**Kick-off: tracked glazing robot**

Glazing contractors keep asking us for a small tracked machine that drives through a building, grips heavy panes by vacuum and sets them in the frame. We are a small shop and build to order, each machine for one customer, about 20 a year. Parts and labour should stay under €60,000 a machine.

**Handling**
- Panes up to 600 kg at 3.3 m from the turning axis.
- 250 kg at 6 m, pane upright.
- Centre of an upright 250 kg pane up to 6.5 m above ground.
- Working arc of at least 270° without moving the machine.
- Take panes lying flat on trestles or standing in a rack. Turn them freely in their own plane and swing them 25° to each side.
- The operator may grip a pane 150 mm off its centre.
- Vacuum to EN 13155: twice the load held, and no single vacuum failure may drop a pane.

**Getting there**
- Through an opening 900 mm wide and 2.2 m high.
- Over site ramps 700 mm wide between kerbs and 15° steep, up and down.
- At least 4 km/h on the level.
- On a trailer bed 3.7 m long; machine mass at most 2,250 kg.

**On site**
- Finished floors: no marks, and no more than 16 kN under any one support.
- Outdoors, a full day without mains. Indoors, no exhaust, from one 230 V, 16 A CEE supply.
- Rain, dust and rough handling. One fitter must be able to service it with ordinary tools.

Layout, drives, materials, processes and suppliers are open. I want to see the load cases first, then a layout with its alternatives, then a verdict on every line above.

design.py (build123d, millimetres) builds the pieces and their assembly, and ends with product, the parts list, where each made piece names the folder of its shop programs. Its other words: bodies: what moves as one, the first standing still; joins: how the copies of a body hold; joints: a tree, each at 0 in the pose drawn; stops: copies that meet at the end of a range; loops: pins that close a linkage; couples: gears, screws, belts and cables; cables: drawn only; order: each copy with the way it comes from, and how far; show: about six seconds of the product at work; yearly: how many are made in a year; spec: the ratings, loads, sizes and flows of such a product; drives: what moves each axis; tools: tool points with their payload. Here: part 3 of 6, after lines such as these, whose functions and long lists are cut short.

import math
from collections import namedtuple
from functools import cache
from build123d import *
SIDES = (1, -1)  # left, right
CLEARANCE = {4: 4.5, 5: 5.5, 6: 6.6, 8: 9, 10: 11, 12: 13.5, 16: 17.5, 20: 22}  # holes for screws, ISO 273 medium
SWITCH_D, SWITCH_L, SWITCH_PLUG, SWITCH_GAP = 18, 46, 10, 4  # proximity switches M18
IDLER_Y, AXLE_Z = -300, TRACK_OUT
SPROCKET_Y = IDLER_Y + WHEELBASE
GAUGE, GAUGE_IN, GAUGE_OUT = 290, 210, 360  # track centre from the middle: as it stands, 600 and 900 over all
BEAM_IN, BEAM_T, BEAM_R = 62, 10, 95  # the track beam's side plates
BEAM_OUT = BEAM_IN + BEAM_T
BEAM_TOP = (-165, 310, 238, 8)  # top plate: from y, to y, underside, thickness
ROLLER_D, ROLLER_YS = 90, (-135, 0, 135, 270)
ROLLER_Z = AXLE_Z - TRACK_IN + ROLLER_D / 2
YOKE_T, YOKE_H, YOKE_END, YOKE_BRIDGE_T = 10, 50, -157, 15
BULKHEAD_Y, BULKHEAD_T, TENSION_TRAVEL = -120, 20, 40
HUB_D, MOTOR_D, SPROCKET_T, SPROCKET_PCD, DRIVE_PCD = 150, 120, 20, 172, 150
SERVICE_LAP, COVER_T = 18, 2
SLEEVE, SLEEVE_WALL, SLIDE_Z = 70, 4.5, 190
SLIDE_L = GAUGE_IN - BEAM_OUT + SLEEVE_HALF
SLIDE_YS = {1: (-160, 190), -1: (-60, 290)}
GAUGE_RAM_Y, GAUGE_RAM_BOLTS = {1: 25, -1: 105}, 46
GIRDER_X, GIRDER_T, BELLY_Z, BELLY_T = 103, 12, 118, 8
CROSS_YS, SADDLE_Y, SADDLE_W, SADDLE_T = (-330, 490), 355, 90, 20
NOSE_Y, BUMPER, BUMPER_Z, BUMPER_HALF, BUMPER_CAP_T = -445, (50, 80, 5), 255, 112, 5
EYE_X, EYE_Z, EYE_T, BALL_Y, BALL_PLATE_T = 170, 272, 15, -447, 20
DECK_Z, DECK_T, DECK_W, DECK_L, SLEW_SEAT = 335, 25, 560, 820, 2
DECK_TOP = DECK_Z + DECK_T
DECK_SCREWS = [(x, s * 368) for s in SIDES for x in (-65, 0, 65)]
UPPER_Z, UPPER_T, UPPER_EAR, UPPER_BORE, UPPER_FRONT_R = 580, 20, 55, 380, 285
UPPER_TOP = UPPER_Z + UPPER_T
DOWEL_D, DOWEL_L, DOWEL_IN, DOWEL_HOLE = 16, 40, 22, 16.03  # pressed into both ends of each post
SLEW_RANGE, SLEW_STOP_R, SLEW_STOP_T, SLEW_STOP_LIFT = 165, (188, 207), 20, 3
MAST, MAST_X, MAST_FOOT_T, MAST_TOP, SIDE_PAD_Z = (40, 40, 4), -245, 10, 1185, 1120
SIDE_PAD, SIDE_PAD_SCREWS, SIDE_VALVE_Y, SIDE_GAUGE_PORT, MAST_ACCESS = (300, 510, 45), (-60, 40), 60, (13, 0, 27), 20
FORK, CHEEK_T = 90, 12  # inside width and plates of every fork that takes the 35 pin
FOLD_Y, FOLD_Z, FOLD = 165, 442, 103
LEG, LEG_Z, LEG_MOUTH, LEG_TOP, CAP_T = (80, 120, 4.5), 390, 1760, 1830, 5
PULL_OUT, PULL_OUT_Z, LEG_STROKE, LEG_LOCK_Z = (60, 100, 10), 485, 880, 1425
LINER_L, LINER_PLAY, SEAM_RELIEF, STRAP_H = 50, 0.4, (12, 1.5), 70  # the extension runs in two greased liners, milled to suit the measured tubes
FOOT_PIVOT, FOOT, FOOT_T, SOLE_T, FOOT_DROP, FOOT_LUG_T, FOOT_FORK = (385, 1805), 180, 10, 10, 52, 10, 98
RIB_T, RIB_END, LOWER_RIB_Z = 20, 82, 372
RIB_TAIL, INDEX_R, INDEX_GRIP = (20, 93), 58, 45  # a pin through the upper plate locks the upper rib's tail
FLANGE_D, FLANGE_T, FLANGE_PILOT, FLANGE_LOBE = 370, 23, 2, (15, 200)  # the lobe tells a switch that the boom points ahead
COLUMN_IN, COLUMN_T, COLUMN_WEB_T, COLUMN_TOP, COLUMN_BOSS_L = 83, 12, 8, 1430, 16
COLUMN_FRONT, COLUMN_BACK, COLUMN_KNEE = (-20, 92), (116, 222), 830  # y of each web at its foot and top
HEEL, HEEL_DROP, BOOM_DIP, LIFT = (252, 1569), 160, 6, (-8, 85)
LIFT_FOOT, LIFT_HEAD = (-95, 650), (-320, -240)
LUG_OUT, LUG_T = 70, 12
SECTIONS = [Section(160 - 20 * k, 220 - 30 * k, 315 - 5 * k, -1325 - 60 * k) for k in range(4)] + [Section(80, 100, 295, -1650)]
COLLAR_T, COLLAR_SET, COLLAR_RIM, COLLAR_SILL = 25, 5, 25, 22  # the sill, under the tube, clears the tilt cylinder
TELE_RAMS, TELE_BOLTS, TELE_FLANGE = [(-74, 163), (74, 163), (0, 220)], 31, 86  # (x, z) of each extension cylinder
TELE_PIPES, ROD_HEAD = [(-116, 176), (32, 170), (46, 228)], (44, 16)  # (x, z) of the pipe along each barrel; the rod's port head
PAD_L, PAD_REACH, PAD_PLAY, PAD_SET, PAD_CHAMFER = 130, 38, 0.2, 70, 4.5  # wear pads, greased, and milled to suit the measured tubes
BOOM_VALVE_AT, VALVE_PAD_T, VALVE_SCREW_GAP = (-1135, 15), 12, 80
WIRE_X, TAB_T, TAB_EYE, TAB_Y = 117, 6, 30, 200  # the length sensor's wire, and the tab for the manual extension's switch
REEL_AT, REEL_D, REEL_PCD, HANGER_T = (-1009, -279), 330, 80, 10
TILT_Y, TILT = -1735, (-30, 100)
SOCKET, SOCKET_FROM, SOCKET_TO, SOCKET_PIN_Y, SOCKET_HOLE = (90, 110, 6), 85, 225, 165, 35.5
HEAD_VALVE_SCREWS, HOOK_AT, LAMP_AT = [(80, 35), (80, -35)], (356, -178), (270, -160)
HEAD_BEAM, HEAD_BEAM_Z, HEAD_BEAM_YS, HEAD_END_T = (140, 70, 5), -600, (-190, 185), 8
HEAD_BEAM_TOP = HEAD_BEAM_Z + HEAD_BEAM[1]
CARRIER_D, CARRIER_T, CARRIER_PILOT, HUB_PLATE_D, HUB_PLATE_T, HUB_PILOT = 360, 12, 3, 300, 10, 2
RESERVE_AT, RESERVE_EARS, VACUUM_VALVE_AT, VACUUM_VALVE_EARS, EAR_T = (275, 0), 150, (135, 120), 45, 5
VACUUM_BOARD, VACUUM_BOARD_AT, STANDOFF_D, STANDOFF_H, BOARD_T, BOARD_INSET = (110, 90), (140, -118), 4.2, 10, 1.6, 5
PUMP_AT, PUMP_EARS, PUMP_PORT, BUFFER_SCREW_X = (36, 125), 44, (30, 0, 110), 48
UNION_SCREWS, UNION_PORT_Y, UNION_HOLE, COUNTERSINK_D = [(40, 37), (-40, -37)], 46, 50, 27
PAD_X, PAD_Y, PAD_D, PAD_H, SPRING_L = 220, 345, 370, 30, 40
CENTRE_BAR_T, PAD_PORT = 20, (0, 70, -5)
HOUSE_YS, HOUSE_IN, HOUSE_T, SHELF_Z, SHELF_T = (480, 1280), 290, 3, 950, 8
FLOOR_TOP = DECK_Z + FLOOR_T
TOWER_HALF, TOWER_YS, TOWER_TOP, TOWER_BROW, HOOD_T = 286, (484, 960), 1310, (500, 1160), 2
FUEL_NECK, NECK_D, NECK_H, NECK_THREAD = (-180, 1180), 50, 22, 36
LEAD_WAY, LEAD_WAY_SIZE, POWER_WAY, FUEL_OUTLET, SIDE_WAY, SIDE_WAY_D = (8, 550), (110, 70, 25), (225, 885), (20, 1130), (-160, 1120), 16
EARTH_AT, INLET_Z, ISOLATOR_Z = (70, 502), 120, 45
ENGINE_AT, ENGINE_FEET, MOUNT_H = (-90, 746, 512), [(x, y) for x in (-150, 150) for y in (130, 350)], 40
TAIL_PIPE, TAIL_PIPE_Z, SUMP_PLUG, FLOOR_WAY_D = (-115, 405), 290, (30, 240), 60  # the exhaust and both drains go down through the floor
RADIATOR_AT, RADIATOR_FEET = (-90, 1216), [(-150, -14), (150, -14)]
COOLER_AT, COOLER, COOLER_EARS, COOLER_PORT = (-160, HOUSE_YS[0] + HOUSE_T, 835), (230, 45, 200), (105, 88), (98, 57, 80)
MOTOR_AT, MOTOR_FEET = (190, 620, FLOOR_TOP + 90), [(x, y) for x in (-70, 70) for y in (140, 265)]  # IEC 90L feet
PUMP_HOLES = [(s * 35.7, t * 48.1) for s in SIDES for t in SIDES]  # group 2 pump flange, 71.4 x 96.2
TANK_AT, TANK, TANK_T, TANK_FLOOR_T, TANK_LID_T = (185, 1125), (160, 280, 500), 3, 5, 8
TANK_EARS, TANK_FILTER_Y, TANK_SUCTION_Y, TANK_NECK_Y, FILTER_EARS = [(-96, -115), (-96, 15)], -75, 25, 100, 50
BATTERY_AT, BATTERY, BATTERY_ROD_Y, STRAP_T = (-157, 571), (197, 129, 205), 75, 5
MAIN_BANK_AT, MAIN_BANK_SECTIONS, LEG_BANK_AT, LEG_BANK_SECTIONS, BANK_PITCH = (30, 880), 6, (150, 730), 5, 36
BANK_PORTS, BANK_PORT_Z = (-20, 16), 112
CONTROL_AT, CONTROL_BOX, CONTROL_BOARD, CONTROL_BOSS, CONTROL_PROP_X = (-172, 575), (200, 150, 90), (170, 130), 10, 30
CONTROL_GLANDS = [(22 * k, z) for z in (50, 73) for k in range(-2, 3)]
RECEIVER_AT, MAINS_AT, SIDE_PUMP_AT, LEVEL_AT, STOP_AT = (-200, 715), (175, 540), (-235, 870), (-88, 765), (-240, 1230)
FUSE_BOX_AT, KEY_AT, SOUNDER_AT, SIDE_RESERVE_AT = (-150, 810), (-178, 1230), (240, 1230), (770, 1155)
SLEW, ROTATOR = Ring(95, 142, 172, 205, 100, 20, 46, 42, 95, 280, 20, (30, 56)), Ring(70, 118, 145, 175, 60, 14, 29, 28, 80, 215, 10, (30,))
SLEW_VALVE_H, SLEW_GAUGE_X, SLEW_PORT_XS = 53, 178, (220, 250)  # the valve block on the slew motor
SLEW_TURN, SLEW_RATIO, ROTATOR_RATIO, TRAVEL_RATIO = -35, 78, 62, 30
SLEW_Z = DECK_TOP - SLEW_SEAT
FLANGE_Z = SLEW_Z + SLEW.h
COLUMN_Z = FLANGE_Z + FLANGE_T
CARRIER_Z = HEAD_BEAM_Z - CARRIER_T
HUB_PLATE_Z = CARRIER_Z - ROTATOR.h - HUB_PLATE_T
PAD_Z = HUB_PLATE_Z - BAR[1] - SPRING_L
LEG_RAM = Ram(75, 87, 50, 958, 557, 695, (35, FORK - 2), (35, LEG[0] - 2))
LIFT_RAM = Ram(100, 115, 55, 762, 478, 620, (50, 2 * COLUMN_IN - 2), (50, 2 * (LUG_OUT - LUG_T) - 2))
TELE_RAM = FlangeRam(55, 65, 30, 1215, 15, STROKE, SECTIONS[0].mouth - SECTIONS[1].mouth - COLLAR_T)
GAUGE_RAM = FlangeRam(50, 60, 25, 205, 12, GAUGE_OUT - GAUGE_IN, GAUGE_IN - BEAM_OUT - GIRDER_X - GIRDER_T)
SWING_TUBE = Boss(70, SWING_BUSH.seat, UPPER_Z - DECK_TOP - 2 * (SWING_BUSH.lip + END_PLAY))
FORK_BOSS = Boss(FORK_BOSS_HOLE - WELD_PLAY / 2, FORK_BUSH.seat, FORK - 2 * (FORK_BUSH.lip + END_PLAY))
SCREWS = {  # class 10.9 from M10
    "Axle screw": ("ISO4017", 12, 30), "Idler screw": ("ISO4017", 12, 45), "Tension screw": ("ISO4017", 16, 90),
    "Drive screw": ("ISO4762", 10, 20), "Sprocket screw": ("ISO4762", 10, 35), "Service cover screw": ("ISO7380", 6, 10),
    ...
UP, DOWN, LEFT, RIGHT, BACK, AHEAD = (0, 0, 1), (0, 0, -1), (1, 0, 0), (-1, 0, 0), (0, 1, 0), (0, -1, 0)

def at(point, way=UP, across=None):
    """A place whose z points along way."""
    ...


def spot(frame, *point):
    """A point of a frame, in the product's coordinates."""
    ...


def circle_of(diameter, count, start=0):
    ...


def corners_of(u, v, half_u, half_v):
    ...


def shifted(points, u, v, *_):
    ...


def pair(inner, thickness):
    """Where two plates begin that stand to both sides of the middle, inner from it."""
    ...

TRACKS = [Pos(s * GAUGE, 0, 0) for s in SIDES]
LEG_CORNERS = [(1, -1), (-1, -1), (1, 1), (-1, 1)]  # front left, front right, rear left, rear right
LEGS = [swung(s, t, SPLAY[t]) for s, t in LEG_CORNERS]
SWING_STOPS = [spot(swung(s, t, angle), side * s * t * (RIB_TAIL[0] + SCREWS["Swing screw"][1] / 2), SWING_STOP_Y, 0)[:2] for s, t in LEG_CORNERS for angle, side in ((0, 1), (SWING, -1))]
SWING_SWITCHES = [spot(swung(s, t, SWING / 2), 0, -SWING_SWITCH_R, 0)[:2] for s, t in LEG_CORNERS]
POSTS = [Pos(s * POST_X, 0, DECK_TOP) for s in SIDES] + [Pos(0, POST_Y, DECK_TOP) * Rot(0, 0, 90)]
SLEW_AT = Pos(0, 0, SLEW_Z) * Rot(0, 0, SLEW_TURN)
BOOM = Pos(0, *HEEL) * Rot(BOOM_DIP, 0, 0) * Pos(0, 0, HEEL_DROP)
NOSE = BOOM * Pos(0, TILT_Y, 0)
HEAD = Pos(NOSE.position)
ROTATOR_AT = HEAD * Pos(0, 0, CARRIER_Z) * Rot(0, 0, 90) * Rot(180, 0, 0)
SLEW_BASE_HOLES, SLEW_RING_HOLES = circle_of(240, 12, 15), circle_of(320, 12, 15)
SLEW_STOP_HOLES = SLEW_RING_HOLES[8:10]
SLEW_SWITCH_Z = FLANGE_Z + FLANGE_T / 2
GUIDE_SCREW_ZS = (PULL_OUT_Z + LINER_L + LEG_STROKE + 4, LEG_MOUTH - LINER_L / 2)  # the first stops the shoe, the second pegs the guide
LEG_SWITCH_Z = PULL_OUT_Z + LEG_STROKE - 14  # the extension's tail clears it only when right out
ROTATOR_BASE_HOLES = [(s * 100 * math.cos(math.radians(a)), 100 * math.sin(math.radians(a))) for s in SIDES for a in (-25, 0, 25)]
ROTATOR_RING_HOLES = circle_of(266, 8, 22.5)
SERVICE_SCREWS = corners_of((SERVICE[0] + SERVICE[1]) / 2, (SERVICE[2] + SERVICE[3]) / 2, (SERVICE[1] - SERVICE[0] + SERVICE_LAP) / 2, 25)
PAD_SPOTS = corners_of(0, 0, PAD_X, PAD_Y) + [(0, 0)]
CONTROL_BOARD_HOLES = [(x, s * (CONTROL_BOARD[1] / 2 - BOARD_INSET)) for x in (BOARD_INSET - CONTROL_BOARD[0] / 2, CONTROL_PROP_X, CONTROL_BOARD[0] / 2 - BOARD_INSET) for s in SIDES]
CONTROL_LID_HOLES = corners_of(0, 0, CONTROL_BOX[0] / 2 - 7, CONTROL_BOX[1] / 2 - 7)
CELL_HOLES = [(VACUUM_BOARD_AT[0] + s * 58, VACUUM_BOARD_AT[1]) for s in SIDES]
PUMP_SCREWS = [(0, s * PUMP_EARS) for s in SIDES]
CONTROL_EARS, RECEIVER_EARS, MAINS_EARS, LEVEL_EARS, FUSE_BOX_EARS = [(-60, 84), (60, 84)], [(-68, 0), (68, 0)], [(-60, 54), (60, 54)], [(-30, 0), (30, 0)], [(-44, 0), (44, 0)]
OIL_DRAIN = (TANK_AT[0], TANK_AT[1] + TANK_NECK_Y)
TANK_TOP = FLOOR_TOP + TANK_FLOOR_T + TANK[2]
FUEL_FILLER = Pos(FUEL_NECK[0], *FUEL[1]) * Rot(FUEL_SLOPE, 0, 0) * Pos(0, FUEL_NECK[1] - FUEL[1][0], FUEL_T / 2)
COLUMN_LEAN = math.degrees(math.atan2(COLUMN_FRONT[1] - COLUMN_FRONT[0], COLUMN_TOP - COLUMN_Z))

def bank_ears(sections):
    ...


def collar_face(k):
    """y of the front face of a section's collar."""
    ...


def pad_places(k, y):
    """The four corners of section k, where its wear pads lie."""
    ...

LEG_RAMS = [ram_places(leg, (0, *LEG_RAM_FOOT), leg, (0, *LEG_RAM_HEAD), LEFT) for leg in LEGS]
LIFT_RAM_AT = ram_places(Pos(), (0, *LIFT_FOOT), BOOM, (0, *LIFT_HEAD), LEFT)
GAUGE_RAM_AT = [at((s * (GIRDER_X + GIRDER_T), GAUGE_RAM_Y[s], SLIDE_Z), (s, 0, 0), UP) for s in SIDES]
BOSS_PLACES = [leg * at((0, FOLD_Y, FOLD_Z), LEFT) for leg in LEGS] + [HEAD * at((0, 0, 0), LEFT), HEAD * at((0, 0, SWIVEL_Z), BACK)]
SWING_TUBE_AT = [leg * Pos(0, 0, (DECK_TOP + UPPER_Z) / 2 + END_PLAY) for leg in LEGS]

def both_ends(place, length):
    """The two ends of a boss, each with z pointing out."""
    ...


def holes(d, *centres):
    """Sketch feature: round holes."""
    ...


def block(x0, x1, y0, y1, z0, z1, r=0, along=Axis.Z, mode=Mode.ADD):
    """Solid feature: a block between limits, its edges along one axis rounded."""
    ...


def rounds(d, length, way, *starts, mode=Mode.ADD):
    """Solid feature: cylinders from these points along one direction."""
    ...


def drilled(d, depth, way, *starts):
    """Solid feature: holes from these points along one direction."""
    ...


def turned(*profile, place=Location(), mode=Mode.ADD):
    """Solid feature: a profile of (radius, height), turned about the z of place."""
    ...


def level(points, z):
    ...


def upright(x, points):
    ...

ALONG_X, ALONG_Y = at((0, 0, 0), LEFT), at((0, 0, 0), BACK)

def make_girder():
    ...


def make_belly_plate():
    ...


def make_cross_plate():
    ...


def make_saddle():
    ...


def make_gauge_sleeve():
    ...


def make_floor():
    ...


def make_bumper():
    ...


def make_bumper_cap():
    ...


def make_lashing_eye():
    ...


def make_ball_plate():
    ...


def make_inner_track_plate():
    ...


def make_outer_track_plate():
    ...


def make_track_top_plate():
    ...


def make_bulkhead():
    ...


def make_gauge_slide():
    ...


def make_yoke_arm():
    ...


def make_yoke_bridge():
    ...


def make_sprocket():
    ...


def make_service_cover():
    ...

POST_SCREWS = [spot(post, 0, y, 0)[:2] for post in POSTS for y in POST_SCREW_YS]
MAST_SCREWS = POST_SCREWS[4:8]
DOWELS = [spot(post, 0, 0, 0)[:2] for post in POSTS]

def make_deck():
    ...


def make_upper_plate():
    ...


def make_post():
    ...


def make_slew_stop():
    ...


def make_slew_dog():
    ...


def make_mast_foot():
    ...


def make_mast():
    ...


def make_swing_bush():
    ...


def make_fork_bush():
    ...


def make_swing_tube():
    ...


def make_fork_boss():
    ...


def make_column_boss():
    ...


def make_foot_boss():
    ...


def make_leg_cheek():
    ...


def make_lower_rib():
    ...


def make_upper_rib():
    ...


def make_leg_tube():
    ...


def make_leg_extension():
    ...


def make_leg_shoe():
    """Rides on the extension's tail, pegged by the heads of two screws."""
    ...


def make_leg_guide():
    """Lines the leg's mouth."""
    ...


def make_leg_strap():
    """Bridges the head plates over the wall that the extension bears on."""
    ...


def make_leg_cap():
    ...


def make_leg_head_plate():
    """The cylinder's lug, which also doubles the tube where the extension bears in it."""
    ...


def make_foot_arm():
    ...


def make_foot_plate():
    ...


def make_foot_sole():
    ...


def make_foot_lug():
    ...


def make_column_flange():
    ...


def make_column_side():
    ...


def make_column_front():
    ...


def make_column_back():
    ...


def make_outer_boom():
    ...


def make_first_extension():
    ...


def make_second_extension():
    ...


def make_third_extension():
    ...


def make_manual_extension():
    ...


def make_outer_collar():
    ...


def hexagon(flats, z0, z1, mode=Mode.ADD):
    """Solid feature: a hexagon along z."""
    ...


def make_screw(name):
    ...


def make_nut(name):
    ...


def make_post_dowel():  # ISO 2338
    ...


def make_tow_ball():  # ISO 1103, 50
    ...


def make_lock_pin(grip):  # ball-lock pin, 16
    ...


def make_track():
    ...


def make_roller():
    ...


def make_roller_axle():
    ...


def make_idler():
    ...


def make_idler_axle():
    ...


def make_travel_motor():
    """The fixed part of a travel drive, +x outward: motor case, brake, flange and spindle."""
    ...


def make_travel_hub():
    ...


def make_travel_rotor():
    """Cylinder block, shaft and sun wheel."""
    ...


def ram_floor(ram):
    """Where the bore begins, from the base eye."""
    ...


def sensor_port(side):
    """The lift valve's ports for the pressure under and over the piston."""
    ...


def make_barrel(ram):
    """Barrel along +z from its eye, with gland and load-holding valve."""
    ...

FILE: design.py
def make_rod(ram):
    """Rod and piston along -z from the rod's eye."""
    pin_d, width = ram.eye
    bottom = ram_floor(ram) - ram.closed
    top = ram.barrel - 35 - ram.stroke - ram.closed
    with BuildPart() as rod:
        turned((0, bottom), (ram.bore / 2 - 0.05, bottom), (ram.bore / 2 - 0.05, top), (ram.rod / 2, top), (ram.rod / 2, -1.3 * pin_d), (min(ram.rod, width - 4) / 2 - 1, -1.1 * pin_d), (min(ram.rod, width - 4) / 2 - 1, 0), (0, 0))
        rounds(1.7 * pin_d, width, LEFT, (-width / 2, 0, 0))
        drilled(pin_d, width, LEFT, (-width / 2, 0, 0))
    return rod.part


def make_pressure_sensor():
    with BuildPart() as sensor:
        turned((0, -11), (6, -11), (6, 0), (10, 0), (10, 32), (7, 34), (7, 44), (0, 44))
        hexagon(22, 0, 8)
    return sensor.part


def flange_barrel(ram):
    """Solid feature: a barrel along -z from the face that it is bolted by."""
    turned((0, -ram.barrel), (ram.tube / 2 - 2, -ram.barrel), (ram.tube / 2, 2 - ram.barrel), (ram.tube / 2, ram.flange), (ram.rod / 2 + 0.05, ram.flange), (ram.rod / 2 + 0.05, -20),
           (ram.bore / 2, -20), (ram.bore / 2, 12 - ram.barrel), (0, 12 - ram.barrel))


def flange_rod(ram):
    """Solid feature: rod and piston along -z from the rod's shoulder."""
    bottom, top = 12 - ram.barrel - ram.shoulder, -20 - ram.stroke - ram.shoulder
    turned((0, bottom), (ram.bore / 2 - 0.05, bottom), (ram.bore / 2 - 0.05, top), (ram.rod / 2, top), (ram.rod / 2, 0), (0, 0))


def make_telescope_barrel():
    with BuildPart() as barrel:
        with BuildSketch():
            RectangleRounded(TELE_FLANGE, TELE_FLANGE, 10)
            holes(CLEARANCE[10], *corners_of(0, 0, TELE_BOLTS, TELE_BOLTS))
            holes(TELE_RAM.bore, (0, 0))
        extrude(amount=TELE_RAM.flange)
        flange_barrel(TELE_RAM)
    return barrel.part


def make_telescope_rod():
    with BuildPart() as rod:
        flange_rod(TELE_RAM)
        rounds(*ROD_HEAD, DOWN, (0, 0, 0))
        rounds(20, COLLAR_T + 23, UP, (0, 0, 0))
    return rod.part


def make_gauge_barrel():
    with BuildPart() as barrel:
        with BuildSketch():
            RectangleRounded(2 * GAUGE_RAM_BOLTS + 26, GAUGE_RAM.tube + 8, 20)
            holes(CLEARANCE[10], *[(s * GAUGE_RAM_BOLTS, 0) for s in SIDES])
            holes(GAUGE_RAM.bore, (0, 0))
        extrude(amount=GAUGE_RAM.flange)
        flange_barrel(GAUGE_RAM)
    return barrel.part


def make_gauge_rod():
    with BuildPart() as rod:
        flange_rod(GAUGE_RAM)
        drilled(12, 26, DOWN, (0, 0, 0))
    return rod.part


# ---------------------------------------------------------------- bought: slew drives

def worm_place(ring):
    """The worm's middle, with z along it toward the motor."""
    return at((0, -ring.wheel - ring.worm - 0.5, ring.worm_z), LEFT)


def motor_face(ring):
    return ring.half + 45


def raceway(ring, play):
    """The rows of balls between the two rings."""
    return [Solid.make_torus(ring.race, ring.ball / 2 + play, Plane((0, 0, z))) for z in ring.rows]


def slew_valve_top(x):
    """A point on the slew motor's valve block, in the drive's coordinates."""
    return worm_place(SLEW).position + Vector(x, 0, SLEW_VALVE_H)


def slew_base_holes(ring):
    """Tapped holes under the housing, in its own coordinates."""
    frame, places = (SLEW_AT, level(SLEW_BASE_HOLES, SLEW_Z)) if ring is SLEW else (ROTATOR_AT, [spot(HEAD, *p) for p in level(ROTATOR_BASE_HOLES, CARRIER_Z)])
    return [spot(frame.inverse(), *p) for p in places]


def slew_ring_holes(ring):
    """Tapped holes in the turning ring, in its own coordinates."""
    frame, places = (SLEW_AT, level(SLEW_RING_HOLES, FLANGE_Z)) if ring is SLEW else (ROTATOR_AT, [spot(HEAD, *p) for p in level(ROTATOR_RING_HOLES, HUB_PLATE_Z + HUB_PLATE_T)])
    return [spot(frame.inverse(), *p) for p in places]


def make_slew_housing(ring, thread):
    top = ring.h - 8
    with BuildPart() as housing:
        turned((ring.bore, 0), (ring.housing, 0), (ring.housing, top - 8), (ring.housing - 8, top), (ring.bore, top))
        turned((0, -ring.half), (ring.case - 4, -ring.half), (ring.case, 4 - ring.half), (ring.case, motor_face(ring)), (0, motor_face(ring)), place=worm_place(ring))
        turned((ring.race - 0.1, 10), (ring.wheel + 1, 10), (ring.wheel + 1, ring.h), (ring.race - 0.1, ring.h), mode=Mode.SUBTRACT)
        add(raceway(ring, 0.1), mode=Mode.SUBTRACT)
        turned((0, 12 - ring.half), (ring.worm + 0.1, 12 - ring.half), (ring.worm + 0.1, ring.half - 12), (ring.worm / 2 + 0.1, ring.half - 12), (ring.worm / 2 + 0.1, motor_face(ring)), (0, motor_face(ring)),
               place=worm_place(ring), mode=Mode.SUBTRACT)
        drilled(thread, 30, UP, *slew_base_holes(ring))
    return housing.part


def make_slew_ring(ring, thread):
    with BuildPart() as wheel:
        turned((ring.race, 11), (ring.wheel, 11), (ring.wheel, ring.h), (ring.race, ring.h))
        add(raceway(ring, 0))
        drilled(thread, 2 * thread, DOWN, *slew_ring_holes(ring))
    return wheel.part


def make_slew_worm(ring):
    """Worm, shaft and the orbital motor's rotor."""
    end, face = ring.half - 12.2, motor_face(ring)
    with BuildPart() as worm:
        turned((0, -end), (ring.worm, -end), (ring.worm, end), (ring.worm / 2, end), (ring.worm / 2, face + 30), (0.6 * ring.case, face + 30), (0.6 * ring.case, ring.motor - 20), (0, ring.motor - 20), place=worm_place(ring))
    return worm.part


def make_slew_motor(ring):
    r, face = ring.case, motor_face(ring)
    with BuildPart() as motor:
        turned((ring.worm / 2 + 0.1, face), (r, face), (r, face + 12), (r - 5, face + 14), (r - 5, face + 26), (r - 1, face + 28), (r - 1, ring.motor - 3), (r - 4, ring.motor), (0, ring.motor), (0, ring.motor - 19.5),
               (0.6 * r + 0.2, ring.motor - 19.5), (0.6 * r + 0.2, face + 29.5), (ring.worm / 2 + 0.1, face + 29.5), place=worm_place(ring))
        if ring is SLEW:
            x, y, z = slew_valve_top(SLEW_GAUGE_X)
            block(x - 16, SLEW_PORT_XS[1] + 16, y - 22, y + 22, z - 24, z, 4)
            drilled(12, 12, DOWN, (x, y, z))
    return motor.part


def make_oil_gauge():
    with BuildPart() as gauge:
        rounds(12, 22, UP, (0, 0, -10))
        hexagon(17, 0, 5)
        turned((0, -11), (25, -11), (25, 8), (22, 11), (0, 11), place=at((0, 0, 31), BACK))
    return gauge.part


# ---------------------------------------------------------------- bought: boom and head

def make_reel_shaft():
    with BuildPart() as shaft:
        turned((0, 0), (55, 0), (55, 10), (15, 10), (15, 108), (30, 108), (30, 130), (16, 134), (16, 156), (0, 156), place=ALONG_X)
        drilled(8, 10, LEFT, *upright(0, circle_of(REEL_PCD, 4, 45)))
    return shaft.part


def make_reel_drum():
    r = REEL_D / 2
    with BuildPart() as drum:
        turned((15.1, 12), (70, 12), (80, 16), (r, 16), (r, 20), (110, 24), (110, 84), (r, 88), (r, 92), (120, 98), (85, 106), (15.1, 106), place=ALONG_X)
        rounds(10, 10, LEFT, *upright(99, circle_of(150, 6)))
    return drum.part


def make_boom_valve():
    """Load-holding valve of the telescope, along -x from its pad."""
    with BuildPart() as valve:
        block(-40, 0, -35, 35, -60, 60, 4, Axis.X)
        rounds(22, 130, BACK, (-20, -65, -18), (-20, -65, 18))
        drilled(CLEARANCE[8], 40, RIGHT, *[(0, 0, s * VALVE_SCREW_GAP / 2) for s in SIDES])
    return valve.part


def make_boom_sensor():
    """Draw-wire drum and inclinometer, along +x from its pad."""
    with BuildPart() as sensor:
        block(0, 40, -28, 60, -55, 55, 8, Axis.X)
        rounds(112, 60, LEFT, (0, 85, 0))
        rounds(14, 25, AHEAD, (WIRE_X - SECTIONS[0].w / 2 - VALVE_PAD_T, -28, HEAD_VALVE_SCREWS[0][1] - BOOM_VALVE_AT[1]))
        drilled(CLEARANCE[8], 40, LEFT, *[(0, 0, s * VALVE_SCREW_GAP / 2) for s in SIDES])
    return sensor.part


def make_proximity_switch():
    """Along +z from its sensing face."""
    with BuildPart() as switch:
        turned((0, 0), (SWITCH_D / 2, 0), (SWITCH_D / 2, SWITCH_L), (6, SWITCH_L), (6, SWITCH_L + SWITCH_PLUG), (0, SWITCH_L + SWITCH_PLUG))
    return switch.part


def make_head_valve():
    """Three proportional sections with their coils, along -x from the adapter."""
    with BuildPart() as valve:
        block(-70, 0, 42, 115, -110, 72, 5, Axis.X)
        for z in (-85, -5, 55):
            rounds(36, 75, BACK, (-48, 115, z))
        rounds(18, 14, AHEAD, *[(x, 42, z) for x in (-52, -28) for z in (-90, -55, 55)])
        rounds(20, 14, RIGHT, (-70, 80, -80), (-70, 80, 0))
        drilled(CLEARANCE[8], 70, RIGHT, *upright(0, HEAD_VALVE_SCREWS))
    return valve.part


def make_work_lamp():
    with BuildPart() as lamp:
        block(-6, 0, -16, 16, -60, 16, 8, Axis.X)
        block(-70, 0, -14, 14, -60, -44)
        with BuildSketch(Plane.XZ.offset(-35)):
            with Locations((-68, -90)):
                Ellipse(45, 32)
        with BuildSketch(Plane.XZ.offset(25)):
            with Locations((-68, -90)):
                Ellipse(66, 44)
        loft()
        drilled(CLEARANCE[10], 6, RIGHT, (0, 0, 0))
    return lamp.part


def make_trailing_plug():
    with BuildPart() as plug:
        turned((0, 0), (6, 0), (10, -14), (20, -20), (20, -48), (17, -52), (0, -52))
    return plug.part


def make_grommet(hole, wall):
    groove, bore, lip = hole / 2, hole / 2 - 2.5, hole / 2 + 2
    with BuildPart() as grommet:
        turned((bore, 1.5, 1), (lip, 1.5, 1), (lip, 0), (groove, 0), (groove, -wall), (groove + 1, -wall), (groove, -wall - 2), (bore, -wall - 2, 1))
    return grommet.part


def make_edge_trim(w, h, r, wall):
    """Lines a window in a plate, from its top face down."""
    with BuildPart() as trim:
        for lip, z0, z1 in ((1.5, 0, 1.5), (0, -wall, 0), (0.8, -wall - 2, -wall)):
            block(-w / 2 - lip, w / 2 + lip, -h / 2 - lip, h / 2 + lip, z0, z1, r + lip)
        block(2.5 - w / 2, w / 2 - 2.5, 2.5 - h / 2, h / 2 - 2.5, -wall - 2, 1.5, r - 2.5, mode=Mode.SUBTRACT)
    return trim.part


def make_buffer():
    with BuildPart() as buffer:
        block(-65, 65, -12, 0, -30, 30, 8, Axis.Y)
        drilled(CLEARANCE[8], 12, AHEAD, *[(s * BUFFER_SCREW_X, 0, -16) for s in SIDES])
    return buffer.part


def make_vacuum_pump():
    with BuildPart() as pump:
        block(-28, 28, -54, 54, 0, 6, 10)
        turned((0, 6), (32, 6), (32, 85), (27, 90), (0, 90))
        block(-30, 30, -34, 34, 88, 132, 10)
        rounds(46, 8, UP, (0, 0, 132))
        drilled(10, 10, RIGHT, PUMP_PORT)
        drilled(CLEARANCE[5], 6, UP, *level(PUMP_SCREWS, 0))
    return pump.part


def make_vacuum_gauge():
    """Filter with a gauge on it, along +x from the pump's port."""
    with BuildPart() as gauge:
        turned((0, -8), (5, -8), (5, 0), (9, 0), (9, 8), (20, 10), (20, 28), (25, 28), (25, 44), (0, 44), place=ALONG_X)
    return gauge.part


def make_vacuum_sensor():
    """Filter with a sensor on it, along +x from the pump's port."""
    with BuildPart() as sensor:
        turned((0, -8), (5, -8), (5, 0), (9, 0), (9, 8), (20, 10), (20, 28), (9, 28), (9, 50), (0, 50), place=ALONG_X)
    return sensor.part


def make_pad_valve():
    with BuildPart() as valve:
        rounds(12, 10, DOWN, (0, 0, 0))
        block(-15, 15, -12, 12, 0, 20, 3)
    return valve.part


def make_vacuum_reserve():
    with BuildPart() as reserve:
        block(-60, 60, -138, 138, 0, 44, 20, Axis.Y)
        block(-14, 14, -RESERVE_EARS - 10, RESERVE_EARS + 10, 0, EAR_T)
        drilled(CLEARANCE[5], EAR_T, UP, *[(0, s * RESERVE_EARS, 0) for s in SIDES])
    return reserve.part


def make_vacuum_valve():
    with BuildPart() as valve:
        block(-VACUUM_VALVE_EARS - 8, VACUUM_VALVE_EARS + 8, -12, 12, 0, EAR_T, 4)
        block(-35, 35, -20, 20, 0, 36, 3)
        rounds(26, 30, BACK, (-16, 20, 20))
        rounds(18, 26, BACK, (18, 20, 20))
        drilled(CLEARANCE[5], EAR_T, UP, *[(s * VACUUM_VALVE_EARS, 0, 0) for s in SIDES])
    return valve.part


def make_alarm_battery():
    with BuildPart() as battery:
        block(-48, 48, -26, 26, 0, 42, 3)
        block(-65, 65, -10, 10, 0, EAR_T, 4)
        drilled(CLEARANCE[5], EAR_T, UP, *level(shifted(CELL_HOLES, -VACUUM_BOARD_AT[0], -VACUUM_BOARD_AT[1]), 0))
    return battery.part


def make_union_rotor():
    with BuildPart() as rotor:
        turned((17, 0), (62, 0), (62, 18), (34, 20), (34, 46), (14.1, 46), (14.1, 14), (0, 14), (0, 7), (17, 7))
        drilled(6, 15, UP, *level(UNION_SCREWS, 0))
    return rotor.part


def make_union_stator():
    with BuildPart() as stator:
        rounds(28, 33, UP, (0, 0, 14.2))
        block(-22, 22, -18, 18, 46.2, ROTATOR.h + CARRIER_T + 40, 14)
        rounds(70, 6, DOWN, (0, 0, ROTATOR.h - HUB_PILOT - CARRIER_PILOT - 0.1))
    return stator.part


def make_suction_pad():
    r = PAD_D / 2
    with BuildPart() as pad:
        turned((0, 0), (34, 0), (38, -5), (r - 40, -5), (r - 14, -10, 20), (r, -24, 4), (r - 2, -PAD_H), (r - 5, -PAD_H), (r - 14, -25), (0, -25))
        with PolarLocations(0, 30):
            turned((0, 0), (3, 0), (3, 30), (0, 30), place=at((r - 33, 0, -6), (30, 0, -11)))
        drilled(16, 22, DOWN, (0, 0, 0))
        drilled(12, 12, DOWN, PAD_PORT)
    return pad.part


def make_side_pad():
    wide, high, deep = SIDE_PAD
    with BuildPart() as pad:
        with BuildSketch(Plane.YZ):
            SlotOverall(high - 50, wide - 50, rotation=90)
        extrude(amount=-deep / 2)
        with BuildSketch(Plane.YZ.offset(-deep / 2)):
            SlotOverall(high, wide, rotation=90)
        extrude(amount=-deep / 2)
        fillet(pad.faces().sort_by(Axis.X)[0].edges(), 8)
        with BuildSketch(Plane.YZ.offset(-deep)):
            SlotOverall(high - 40, wide - 40, rotation=90)
        extrude(amount=6, mode=Mode.SUBTRACT)
        drilled(10, 20, RIGHT, *[(0, 0, z) for z in SIDE_PAD_SCREWS])
        drilled(12, 16, RIGHT, (0, SIDE_VALVE_Y, 0))
    return pad.part


def make_side_pad_valve():
    half = SIDE_GAUGE_PORT[0]
    with BuildPart() as valve:
        turned((0, -12), (6, -12), (6, 0), (10, 0), (10, 42), (0, 42))
        block(-half, half, -half, half, 8, 38, 3)
        drilled(10, 10, RIGHT, SIDE_GAUGE_PORT)
    return valve.part


# ---------------------------------------------------------------- bought: power pack and controls

def pump_seat():
    """Solid feature: the bell's face at y = 0, with the pump's holes and the driving shaft."""
    drilled(60, 56, BACK, (0, 0, 0))
    rounds(24, 26, AHEAD, (0, 56, 0))
    drilled(8, 20, BACK, *[(x, 0, z) for x, z in PUMP_HOLES])

def make_diesel():
    """Three-cylinder engine about its crankshaft, +y from the pump's face."""
    foot = FLOOR_TOP + MOUNT_H - ENGINE_AT[2]
    with BuildPart() as engine:
        turned((0, 0), (90, 0), (140, 30), (140, 70), (0, 70), place=ALONG_Y)  # flywheel housing
        block(-95, 95, 70, 400, -60, 200, 15)  # crankcase
        block(-85, 85, 105, 380, -150, -60, 25, Axis.Y)  # sump
        block(-80, 80, 85, 385, 200, 275, 10)  # head
        block(-58, 58, 95, 375, 270, 325, 25, Axis.Y)  # rocker cover
        rounds(36, 16, UP, (0, 150, 322))
        for x, y in ENGINE_FEET:
            block(0, x * 7 / 6, y - 25, y + 25, foot, foot + 10, 8)
        rounds(76, 150, BACK, (-122, 170, 20))  # starter
        rounds(96, 80, BACK, (-125, 295, 135))  # alternator
        block(-125, -75, 120, 290, 215, 255, 15, Axis.Y)  # exhaust manifold
        rounds(36, 40, UP, (-110, 200, 250))
        rounds(100, 250, BACK, (-115, 120, 320))  # silencer
        rounds(38, TAIL_PIPE[1] + 20 - 370, BACK, (TAIL_PIPE[0], 370, 320))
        rounds(32, ENGINE_AT[2] + 320 - TAIL_PIPE_Z, DOWN, (*TAIL_PIPE, 320))
        rounds(22, 8, DOWN, (*SUMP_PLUG, -150))
        block(90, 135, 200, 340, 70, 170, 8, Axis.X)  # injection pump
        rounds(66, 70, LEFT, (90, 250, -5))  # oil filter
        block(75, 120, 130, 330, 215, 255, 15, Axis.Y)  # inlet manifold
        rounds(36, 60, UP, (105, 200, 250))
        rounds(104, 230, BACK, (105, 100, 345))  # air cleaner
        rounds(110, 24, BACK, (0, 400, 0))  # pulleys
        rounds(80, 58, BACK, (0, 400, 140))
        with Locations(*[Pos(0, 448, 140) * Rot(0, 60 * k, 0) * Pos(88, 0, 0) * Rot(22, 0, 0) for k in range(6)]):
            Box(110, 3, 56)  # fan
        pump_seat()
        drilled(CLEARANCE[10], 10, UP, *level(ENGINE_FEET, foot))
    return engine.part


def make_engine_mount():
    with BuildPart() as mount:
        turned((0, -10), (5, -10), (5, 0), (25, 0), (25, 3), (21, MOUNT_H / 2, 30), (25, MOUNT_H - 3), (25, MOUNT_H), (0, MOUNT_H))
        drilled(10, 14, DOWN, (0, 0, MOUNT_H))
    return mount.part


def make_radiator():
    with BuildPart() as radiator:
        block(-170, 170, -28, 55, 0, 5)
        block(-170, 170, 0, 55, 5, 85, 10, Axis.X)
        block(-165, 165, 6, 49, 85, 430)
        block(-170, 170, 0, 55, 430, 485, 10, Axis.X)
        rounds(44, 20, UP, (60, 28, 485))
        with Locations(*[(20 * k, 49, 258) for k in range(-7, 8)]):
            Box(8, 12, 330, mode=Mode.SUBTRACT)
        drilled(CLEARANCE[8], 5, UP, *level(RADIATOR_FEET, 0))
    return radiator.part


def make_oil_cooler():
    """Core and fan, +y from the wall."""
    w, d, h = COOLER
    with BuildPart() as cooler:
        block(-w / 2, w / 2, 0, d, -h / 2, h / 2, 5, Axis.Y)
        turned((0, d), (90, d), (90, d + 35), (45, d + 38), (45, d + 60), (0, d + 60), place=ALONG_Y)
        rounds(26, COOLER_PORT[1] - d, BACK, *[(s * COOLER_PORT[0], d, COOLER_PORT[2]) for s in SIDES])
        drilled(6, 12, BACK, *[(x, 0, z) for x, z in corners_of(0, 0, *COOLER_EARS)])
    return cooler.part


def make_mains_motor():
    """IEC 90L motor with its bell housing, +y from the pump's face."""
    foot = FLOOR_TOP - MOTOR_AT[2]
    with BuildPart() as motor:
        turned((0, 0), (70, 0), (70, 30), (80, 62), (80, 78), (72, 80), (72, 285), (82, 287), (82, 325), (66, 340), (0, 340), place=ALONG_Y)
        with Locations(*[Rot(0, -30 - 20 * k, 0) * Pos(75, 182, 0) for k in range(-2, 9)]):
            Box(14, 196, 3)
        block(-78, 78, 125, 280, foot, foot + 10)
        block(-45, 45, 125, 280, foot, -50)
        block(-45, 45, 120, 230, 60, 130, 8)
        pump_seat()
        drilled(CLEARANCE[8], 10, UP, *level(MOTOR_FEET, foot))
    return motor.part


def make_gear_pump():
    with BuildPart() as pump:
        block(-45, 45, -16, 0, -58, 58, 9, Axis.Y)
        block(-42, 42, -88, -16, -38, 38, 14, Axis.Y)
        block(-26, 26, -88, -16, -50, 50, 8, Axis.Y)
        turned((0, 0), (29.9, 0), (29.9, 4), (9, 4), (9, 26), (0, 26), place=ALONG_Y)
        drilled(CLEARANCE[8], 16, AHEAD, *[(x, 0, z) for x, z in PUMP_HOLES])
    return pump.part


def make_pump_coupling():
    with BuildPart() as coupling:
        turned((9, 4), (27, 4), (27, 24), (25, 24), (25, 34), (27, 34), (27, 56), (12, 56), (12, 28), (9, 28), place=ALONG_Y)
    return coupling.part


def tank_fitting(bowl, depth, head):
    with BuildPart() as part:
        block(-FILTER_EARS - 11, FILTER_EARS + 11, -16, 16, 0, 10, 10)
        turned((0, -depth), (bowl / 2, -depth), (bowl / 2, 0), (head / 2, 0), (head / 2, 48, 6), (0, 48))
        drilled(CLEARANCE[8], 10, UP, *[(s * FILTER_EARS, 0, 0) for s in SIDES])
    return part.part


def make_return_filter():
    return tank_fitting(66, 200, 82)


def make_suction_strainer():
    return tank_fitting(40, 450, 56)


def filler_cap(dipstick):
    with BuildPart() as cap:
        turned((0, -14), (NECK_THREAD / 2, -14), (NECK_THREAD / 2, 0), (30, 0), (30, 20, 5), (0, 22))
        if dipstick:
            rounds(5, dipstick, DOWN, (0, 0, 0))
    return cap.part


def make_filler_cap():
    return filler_cap(0)


def make_dipstick_cap():
    return filler_cap(220)


def make_fuel_cock():
    with BuildPart() as cock:
        turned((0, -16), (NECK_THREAD / 2, -16), (NECK_THREAD / 2, 0), (14, 0), (14, 30), (6, 34), (6, 44), (0, 44))
        hexagon(41, 0, 8)
        block(0, 26, -3, 3, 14, 26)
    return cock.part


def make_battery_fuse():
    with BuildPart() as fuse:
        block(-14, 14, -64, 14, 0, 18, 6)
        drilled(17, 18, UP, (0, 0, 0))
    return fuse.part


def make_battery():
    w, d, h = BATTERY
    with BuildPart() as battery:
        block(-w / 2, w / 2, -d / 2, d / 2, 0, h, 6)
        rounds(17, 18, UP, *[(s * 75, 35, h) for s in SIDES])
    return battery.part


def make_valve_bank(sections, levers):
    half = sections * BANK_PITCH / 2
    with BuildPart() as bank:
        block(-half - 40, half + 40, -22, 22, 0, 10, 6)
        block(-half - 16, half + 16, -36, 36, 0, 84, 4)
        for k in range(sections):
            x = (k + 0.5) * BANK_PITCH - half
            block(x - 19, x + 19, -42, 42, 4, 100, 2)
            block(x - 17, x + 17, -85, -42, 14, 84, 4, Axis.Y)  # actuator on the bus
            rounds(20, 12, DOWN, *[(x, y, BANK_PORT_Z) for y in BANK_PORTS])
            if levers:
                block(x - 12, x + 12, 42, 62, 30, 70)
                rounds(8, 170, UP, (x, 54, 70))
                rounds(22, 34, UP, (x, 54, 236))
        drilled(CLEARANCE[8], 10, UP, *level(bank_ears(sections), 0))
    return bank.part


def make_control_box():
    w, d, h = CONTROL_BOX
    with BuildPart() as box:
        block(-w / 2, w / 2, -d / 2, d / 2, 0, h, 7)
        block(3 - w / 2, w / 2 - 3, 3 - d / 2, d / 2 - 3, 3, h, 4, mode=Mode.SUBTRACT)
        rounds(12, h, UP, *level(CONTROL_LID_HOLES, 0))
        rounds(7, CONTROL_BOSS, UP, *level(CONTROL_BOARD_HOLES, 0))
        for x, y in CONTROL_EARS:
            block(x - 12, x + 12, d / 2 - 2, y + 9, 0, 5)
        rounds(19, 16, LEFT, *upright(w / 2, CONTROL_GLANDS))
        drilled(12, 20, LEFT, *upright(w / 2 - 4, CONTROL_GLANDS))
        drilled(4, 12, DOWN, *level(CONTROL_LID_HOLES, h))
        drilled(3, 7, DOWN, *level(CONTROL_BOARD_HOLES, CONTROL_BOSS))
        drilled(CLEARANCE[6], 5, UP, *level(CONTROL_EARS, 0))
    return box.part


def make_control_lid():
    w, d, _ = CONTROL_BOX
    with BuildPart() as lid:
        block(-w / 2, w / 2, -d / 2, d / 2, 0, 4, 7)
        drilled(CLEARANCE[4], 4, UP, *level(CONTROL_LID_HOLES, 0))
    return lid.part


def make_radio_receiver():
    with BuildPart() as receiver:
        block(-56, 56, -28, 28, 0, 110, 8)
        block(-77, 77, -12, 12, 0, 5, 5)
        turned((0, 110), (7, 110), (4, 230), (0, 230))
        drilled(CLEARANCE[6], 5, UP, *level(RECEIVER_EARS, 0))
    return receiver.part


def make_level_sensor():
    with BuildPart() as sensor:
        block(-20, 20, -18, 18, 0, 28, 4)
        block(-38, 38, -9, 9, 0, 5, 5)
        drilled(CLEARANCE[6], 5, UP, *level(LEVEL_EARS, 0))
    return sensor.part


def make_mains_box():
    with BuildPart() as box:
        block(-90, 80, -45, 45, 0, 200, 8)
        for x, y in MAINS_EARS:
            block(x - 12, x + 12, 40, y + 9, 0, 5)
        rounds(58, 26, LEFT, (80, 10, INLET_Z))  # CEE inlet, 230 V 16 A
        drilled(46, 22, RIGHT, (106, 10, INLET_Z))
        rounds(36, 26, LEFT, (80, 10, ISOLATOR_Z))
        drilled(CLEARANCE[6], 5, UP, *level(MAINS_EARS, 0))
    return box.part


def make_stop_button():  # 22 mm panel hole
    with BuildPart() as button:
        turned((0, -40), (10, -40), (10, -16), (11, -16), (11, 0), (15, 0), (15, 10), (9, 12), (9, 18), (20, 18), (20, 28, 6), (0, 31))
    return button.part


def make_battery_isolator():  # 22 mm panel hole
    with BuildPart() as isolator:
        turned((0, -45), (22, -45), (22, 0), (11, 0), (11, 14), (0, 14))
        block(-9, 9, -2, 2, 14, 42, 1.5)  # key
    return isolator.part


def make_sounder():  # 22 mm panel hole
    with BuildPart() as sounder:
        turned((0, -40), (10, -40), (10, -16), (11, -16), (11, 0), (15, 0), (15, 12, 3), (0, 12))
    return sounder.part


def make_fuse_box():
    with BuildPart() as box:
        block(-36, 36, -20, 20, 0, 40, 4)
        block(-52, 52, -9, 9, 0, 5, 5)
        drilled(CLEARANCE[6], 5, UP, *level(FUSE_BOX_EARS, 0))
    return box.part


def make_stop_button_nut():
    with BuildPart() as nut:
        hexagon(28, 0, 7)
        drilled(22, 7, UP, (0, 0, 0))
    return nut.part


# ---------------------------------------------------------------- assembly

def copies(piece, places):
    return [place * piece for place in places]


def screws(name, places):
    return copies(make_screw(name), places)


def across(inner, thickness, frames=(Pos(),)):
    """Two plates on each frame, to its left and right."""
    return [frame * Pos(x, 0, 0) for frame in frames for x in pair(inner, thickness)]


def on_sides(x, points, frame=Pos()):
    """Screws that go in from the left, then from the right."""
    return [frame * at((s * x, y, z), (s, 0, 0)) for s in SIDES for y, z in points]


def from_above(points, z, frame=Pos()):
    return [frame * Pos(x, y, z) for x, y in points]


def from_below(points, z, frame=Pos()):
    return [frame * at((x, y, z), DOWN) for x, y in points]


DRIVES = [track * Pos(0, SPROCKET_Y, AXLE_Z) * Rot(0, 0, 90 - 90 * s) for track, s in zip(TRACKS, SIDES)]
IDLERS = [track * Pos(0, IDLER_Y, AXLE_Z) for track in TRACKS]
ROLLERS = [track * Pos(0, y, ROLLER_Z) for track in TRACKS for y in ROLLER_YS]
FEET = [leg * Pos(0, FOOT_PIVOT[0], FOOT_PIVOT[1] - FOOT_DROP) for leg in LEGS]
MOUTH_PADS = [BOOM * place for k in range(4) for place in pad_places(k + 1, SECTIONS[k].mouth + PAD_SET)]
TAIL_PADS = [BOOM * place for k in range(1, 5) for place in pad_places(k, SECTIONS[k].tail - PAD_SET)]
REELS = [BOOM * Pos(s * LUG_OUT, *REEL_AT) * Rot(0, 0, 90 - 90 * s) for s in SIDES]
ADAPTER_OUT = FORK / 2 + CHEEK_T
HOOK = NOSE * Pos(ADAPTER_OUT, *HOOK_AT) * Rot(-BOOM_DIP, 0, 0)
LAMP = NOSE * Pos(-ADAPTER_OUT, *LAMP_AT)
BOOM_VALVE = BOOM * Pos(-SECTIONS[0].w / 2 - VALVE_PAD_T, *BOOM_VALVE_AT)
BOOM_SENSOR = BOOM * Pos(SECTIONS[0].w / 2 + VALVE_PAD_T, *BOOM_VALVE_AT)
VACUUM_PUMPS = [HEAD * Pos(s * PUMP_AT[0], PUMP_AT[1], HEAD_BEAM_TOP) * Rot(0, 0, 90 - 90 * s) for s in SIDES] + [Pos(*SIDE_PUMP_AT, SHELF_Z)]
BUFFER = HEAD * Pos(0, HEAD_BEAM_YS[0] - HEAD_END_T, HEAD_BEAM_Z + HEAD_BEAM[1] / 2)
UNION = HEAD * Pos(0, 0, HUB_PLATE_Z + HUB_PLATE_T + HUB_PILOT)
PADS = [HEAD * Pos(x, y, PAD_Z) * Rot(0, 0, 180 * (y > 0) - 90 * (y == 0)) for x, y in PAD_SPOTS]
PUMP_FACES = [Pos(*ENGINE_AT), Pos(*MOTOR_AT)]
OIL_TANK, CONTROL = Pos(*TANK_AT, 0), Pos(*CONTROL_AT, SHELF_Z)
NECKS = [OIL_TANK * Pos(0, TANK_NECK_Y, TANK_TOP + TANK_LID_T), FUEL_FILLER, at((*FUEL_OUTLET, SHELF_Z), DOWN), at((*OIL_DRAIN, FLOOR_TOP), DOWN)]
SIDE_PAD_AT = Pos(MAST_X - MAST[0] / 2, 0, SIDE_PAD_Z)
SIDE_VALVE = SIDE_PAD_AT * at((0, SIDE_VALVE_Y, 0), LEFT, BACK)
SIDE_RESERVE = at((HOUSE_T - TOWER_HALF, *SIDE_RESERVE_AT), LEFT, DOWN)
LEG_LOCKS = [leg * at((0, FOLD_Y, LEG_LOCK_Z), (s, 0, 0)) for leg, (s, _) in zip(LEGS, LEG_CORNERS)]
SWING_LOCKS = [leg * Pos(0, -INDEX_R, UPPER_TOP - INDEX_GRIP / 2) for leg in LEGS]
LEG_SWITCHES = [leg * at((-s * t * (LEG[0] / 2 - LEG[2]), FOLD_Y, LEG_SWITCH_Z), (-s * t, 0, 0)) for leg, (s, t) in zip(LEGS, LEG_CORNERS)]
SLEW_SWITCH = at((0, FLANGE_LOBE[1] + SWITCH_GAP, SLEW_SWITCH_Z), BACK)
MANUAL_SWITCH = NOSE * at((0, collar_face(3) - TILT_Y - SWITCH_GAP, SOCKET[1] / 2 + TAB_EYE), AHEAD)
SLEEVES = [Pos(0, y, SLIDE_Z) * Rot(0, 0, 90 - 90 * s) for s in SIDES for y in SLIDE_YS[s]]
PLUGS = [HEAD * Pos(-115, 66, -270), HEAD * Pos(-146, 135, -190)]
LOAD_SENSORS = [LIFT_RAM_AT[0] * at(sensor_port(s), (s, 0, 0), BACK) for s in SIDES]
STOP_BUTTON, KEY, SOUNDER = [at((x, TOWER_YS[1], z), BACK) for x, z in (STOP_AT, KEY_AT, SOUNDER_AT)]
BEHIND_PANEL = at((0, 0, -HOUSE_T), DOWN)
BUMPER_Y = NOSE_Y - BUMPER[0] / 2

if __name__ == "__main__":
    assembly = Compound(children=[
        *copies(make_girder(), across(GIRDER_X, GIRDER_T)),  # Girder
        Pos(0, 0, BELLY_Z) * make_belly_plate(),  # Belly plate-1
        *copies(make_cross_plate(), [Pos(0, y, 0) for y in CROSS_YS]),  # Cross plate
        *copies(make_saddle(), [Pos(0, 0, DECK_Z - SADDLE_T) * Rot(0, 0, turn) for turn in (0, 180)]),  # Saddle
        *copies(make_gauge_sleeve(), SLEEVES),  # Gauge sleeve
        Pos() * make_floor(),  # Floor-1
        Pos(0, BUMPER_Y, BUMPER_Z) * make_bumper(),  # Bumper-1
        *copies(make_bumper_cap(), across(BUMPER_HALF, BUMPER_CAP_T, [Pos(0, BUMPER_Y, BUMPER_Z)])),  # Bumper cap
        *copies(make_lashing_eye(), [Pos(0, BUMPER_Y - 5, 0) * Rot(0, 0, turn) for turn in (0, 180)]),  # Lashing eye
        Pos(0, 0, BUMPER_Z + BUMPER[1] / 2) * make_ball_plate(),  # Ball plate-1
        Pos(0, BALL_Y, BUMPER_Z + BUMPER[1] / 2 + BALL_PLATE_T) * make_tow_ball(),  # Tow ball-1
        *copies(make_gauge_barrel(), GAUGE_RAM_AT),  # Gauge barrel
        *copies(make_gauge_rod(), [ram * Pos(0, 0, GAUGE_RAM.shoulder + GAUGE - GAUGE_IN) for ram in GAUGE_RAM_AT]),  # Gauge rod
        *screws("Gauge flange screw", [ram * Pos(s * GAUGE_RAM_BOLTS, 0, GAUGE_RAM.flange) for ram in GAUGE_RAM_AT for s in SIDES]),  # Gauge flange screw
        *screws("Gauge rod screw", [at((s * (GAUGE - BEAM_IN), GAUGE_RAM_Y[s], SLIDE_Z), (s, 0, 0)) for s in SIDES]),  # Gauge rod screw

        *copies(make_inner_track_plate(), [track * Pos(x, 0, 0) for track, x in zip(TRACKS, pair(BEAM_IN, BEAM_T)[::-1])]),  # Inner track plate
        *copies(make_outer_track_plate(), [track * Pos(x, 0, 0) for track, x in zip(TRACKS, pair(BEAM_IN, BEAM_T))]),  # Outer track plate
        *copies(make_track_top_plate(), [track * Pos(0, 0, BEAM_TOP[2]) for track in TRACKS]),  # Track top plate
        *copies(make_bulkhead(), [track * Pos(0, BULKHEAD_Y, 0) for track in TRACKS]),  # Bulkhead
        *copies(make_gauge_slide(), [Pos(s * (GAUGE - BEAM_OUT - SLIDE_L / 2), y, SLIDE_Z) for s in SIDES for y in SLIDE_YS[s]]),  # Gauge slide
        *copies(make_yoke_arm(), across(BEAM_IN - YOKE_T, YOKE_T, [track * Pos(0, 0, AXLE_Z) for track in TRACKS])),  # Yoke arm
        *copies(make_yoke_bridge(), [track * Pos(0, YOKE_END, AXLE_Z) for track in TRACKS]),  # Yoke bridge
        *copies(make_idler(), IDLERS),  # Idler
        *copies(make_idler_axle(), IDLERS),  # Idler axle
        *screws("Idler screw", [place for idler in IDLERS for place in on_sides(BEAM_OUT, [(0, 0)], idler)]),  # Idler screw
        *screws("Tension screw", [track * at((0, YOKE_END + SCREWS["Tension screw"][2], AXLE_Z), BACK) for track in TRACKS]),  # Tension screw
        *copies(make_nut("Tension nut"), [track * at((0, BULKHEAD_Y + BULKHEAD_T, AXLE_Z), BACK) for track in TRACKS]),  # Tension nut
        *copies(make_roller(), ROLLERS),  # Roller
        *copies(make_roller_axle(), ROLLERS),  # Roller axle
        *screws("Axle screw", [place for track in TRACKS for place in on_sides(BEAM_OUT, [(y, ROLLER_Z) for y in ROLLER_YS], track)]),  # Axle screw
        *copies(make_travel_motor(), DRIVES),  # Travel motor
        *copies(make_travel_rotor(), DRIVES),  # Travel rotor
        *copies(make_travel_hub(), DRIVES),  # Travel hub
        *copies(make_sprocket(), DRIVES),  # Sprocket
        *screws("Drive screw", [drive * at(p, RIGHT) for drive in DRIVES for p in upright(-BEAM_OUT, circle_of(DRIVE_PCD, 6))]),  # Drive screw
        *screws("Sprocket screw", [drive * at(p, LEFT) for drive in DRIVES for p in upright(SPROCKET_T / 2, circle_of(SPROCKET_PCD, 6))]),  # Sprocket screw
        *copies(make_track(), [track * Pos(0, 0, AXLE_Z) for track in TRACKS]),  # Track
        *copies(make_service_cover(), across(GAUGE + BEAM_OUT, COVER_T)),  # Service cover
        *screws("Service cover screw", on_sides(GAUGE + BEAM_OUT + COVER_T, SERVICE_SCREWS)),  # Service cover screw

        Pos(0, 0, DECK_Z) * make_deck(),  # Deck-1
        *screws("Deck screw", from_above(DECK_SCREWS, DECK_TOP)),  # Deck screw
        SLEW_AT * make_slew_housing(SLEW, 16),  # Slew housing-1
        SLEW_AT * make_slew_ring(SLEW, 16),  # Slew ring-1
        SLEW_AT * make_slew_worm(SLEW),  # Slew worm-1
        SLEW_AT * make_slew_motor(SLEW),  # Slew motor-1
        SLEW_AT * Pos(slew_valve_top(SLEW_GAUGE_X)) * Rot(0, 0, -SLEW_TURN) * make_oil_gauge(),  # Oil gauge-1
        *screws("Slew base screw", from_below(SLEW_BASE_HOLES, DECK_Z)),  # Slew base screw
        *copies(make_post(), POSTS),  # Post
        *copies(make_post_dowel(), [Pos(x, y, z) for x, y in DOWELS for z in (UPPER_Z - DOWEL_IN, DECK_TOP + DOWEL_IN - DOWEL_L)]),  # Post dowel
        Pos(0, 0, COLUMN_Z + SLEW_STOP_LIFT) * make_slew_stop(),  # Slew stop-1
        Pos(0, 0, UPPER_Z) * make_upper_plate(),  # Upper plate-1
        *screws("Post screw", from_below(POST_SCREWS, DECK_Z) + from_above([p for p in POST_SCREWS if p not in MAST_SCREWS], UPPER_TOP) + from_above(MAST_SCREWS, UPPER_TOP + MAST_FOOT_T)),  # Post screw
        Pos(0, 0, UPPER_TOP) * make_mast_foot(),  # Mast foot-1
        Pos(MAST_X, 0, 0) * make_mast(),  # Mast-1
        SIDE_PAD_AT * make_side_pad(),  # Side pad-1
        SIDE_VALVE * make_side_pad_valve(),  # Side pad valve-1
        *screws("Side pad screw", [at((MAST_X - MAST[0] / 2 + MAST[2], 0, SIDE_PAD_Z + z), LEFT) for z in SIDE_PAD_SCREWS]),  # Side pad screw

        *copies(make_swing_tube(), SWING_TUBE_AT),  # Swing tube
        *copies(make_swing_bush(), [end for tube in SWING_TUBE_AT for end in both_ends(tube, SWING_TUBE.length)]),  # Swing bush
        *copies(make_lower_rib(), [leg * Pos(0, 0, LOWER_RIB_Z) for leg in LEGS]),  # Lower rib
        *copies(make_upper_rib(), [leg * Pos(0, 0, UPPER_Z - SWITCH_GAP - RIB_T) for leg in LEGS]),  # Upper rib
        *copies(make_leg_cheek(), across(FORK / 2, CHEEK_T, LEGS)),  # Leg cheek
        *screws("Swing screw", from_above(SWING_STOPS, UPPER_TOP)),  # Swing screw
        *copies(make_lock_pin(INDEX_GRIP), SWING_LOCKS),  # Swing lock pin
        *copies(make_proximity_switch(), from_above(SWING_SWITCHES, UPPER_Z) + LEG_SWITCHES + [SLEW_SWITCH, MANUAL_SWITCH]),  # Proximity switch
        *copies(make_leg_tube(), [leg * Pos(0, FOLD_Y, 0) for leg in LEGS]),  # Leg tube
        *copies(make_leg_extension(), [leg * Pos(0, FOLD_Y, 0) for leg in LEGS]),  # Leg extension
        *copies(make_leg_shoe(), [leg * Pos(0, FOLD_Y, PULL_OUT_Z) for leg in LEGS]),  # Leg shoe
        *screws("Shoe screw", [end for leg in LEGS for end in both_ends(leg * at((0, FOLD_Y, PULL_OUT_Z + LINER_L / 2), BACK), PULL_OUT[1])]),  # Shoe screw
        *copies(make_leg_guide(), [leg * Pos(0, FOLD_Y, LEG_MOUTH - LINER_L) for leg in LEGS]),  # Leg guide
        *copies(make_leg_strap(), [leg * Pos(0, FOLD_Y - LEG[1] / 2, LEG_MOUTH - 4) for leg in LEGS]),  # Leg strap
        *screws("Guide screw", [leg * at((0, FOLD_Y + LEG[1] / 2, z), BACK) for leg in LEGS for z in GUIDE_SCREW_ZS]),  # Guide screw
        *copies(make_lock_pin(LEG[0]), LEG_LOCKS),  # Leg lock pin
        *copies(make_leg_cap(), [leg * Pos(0, FOLD_Y, LEG_TOP) for leg in LEGS]),  # Leg cap
        *copies(make_foot_arm(), across(PULL_OUT[0] / 2, CHEEK_T, LEGS)),  # Foot arm
        *copies(make_leg_head_plate(), across(LEG[0] / 2, CHEEK_T, LEGS)),  # Leg head plate
        *copies(make_fork_boss(), BOSS_PLACES),  # Fork boss
        *copies(make_fork_bush(), [end for place in BOSS_PLACES for end in both_ends(place, FORK_BOSS.length)]),  # Fork bush
        *copies(make_foot_boss(), [leg * at((0, *FOOT_PIVOT), LEFT) for leg in LEGS]),  # Foot boss
        *copies(make_foot_plate(), FEET),  # Foot plate
        *copies(make_foot_sole(), [foot * Pos(0, 0, -FOOT_T) for foot in FEET]),  # Foot sole
        *copies(make_foot_lug(), across(FOOT_FORK / 2, FOOT_LUG_T, FEET)),  # Foot lug
        *copies(make_barrel(LEG_RAM), [ram[0] for ram in LEG_RAMS]),  # Leg barrel
        *copies(make_rod(LEG_RAM), [ram[1] for ram in LEG_RAMS]),  # Leg rod

        Pos(0, 0, FLANGE_Z) * make_column_flange(),  # Column flange-1
        *copies(make_column_side(), across(COLUMN_IN, COLUMN_T)),  # Column side
        *copies(make_column_boss(), on_sides(COLUMN_IN + COLUMN_BOSS_L / 2, [LIFT_FOOT, HEEL])),  # Column boss
        Pos(0, COLUMN_FRONT[0] + COLUMN_WEB_T, COLUMN_Z) * Rot(-COLUMN_LEAN, 0, 0) * make_column_front(),  # Column front-1
        Pos() * make_column_back(),  # Column back-1
        *screws("Column screw", from_above([p for p in SLEW_RING_HOLES if p not in SLEW_STOP_HOLES], COLUMN_Z)),  # Column screw
        Pos(0, 0, COLUMN_Z) * make_slew_dog(),  # Slew dog-1
        *screws("Slew stop screw", from_above(SLEW_STOP_HOLES, COLUMN_Z + SLEW_STOP_T)),  # Slew stop screw
        LIFT_RAM_AT[0] * make_barrel(LIFT_RAM),  # Lift barrel-1
        LIFT_RAM_AT[1] * make_rod(LIFT_RAM),  # Lift rod-1
        *copies(make_pressure_sensor(), LOAD_SENSORS),  # Pressure sensor

        BOOM * make_outer_boom(),  # Outer boom-1
        BOOM * make_first_extension(),  # First extension-1
        BOOM * make_second_extension(),  # Second extension-1
        BOOM * make_third_extension(),  # Third extension-1
        BOOM * make_manual_extension(),  # Manual extension-1
        BOOM * Pos(0, collar_face(0), 0) * make_outer_collar(),  # Outer collar-1
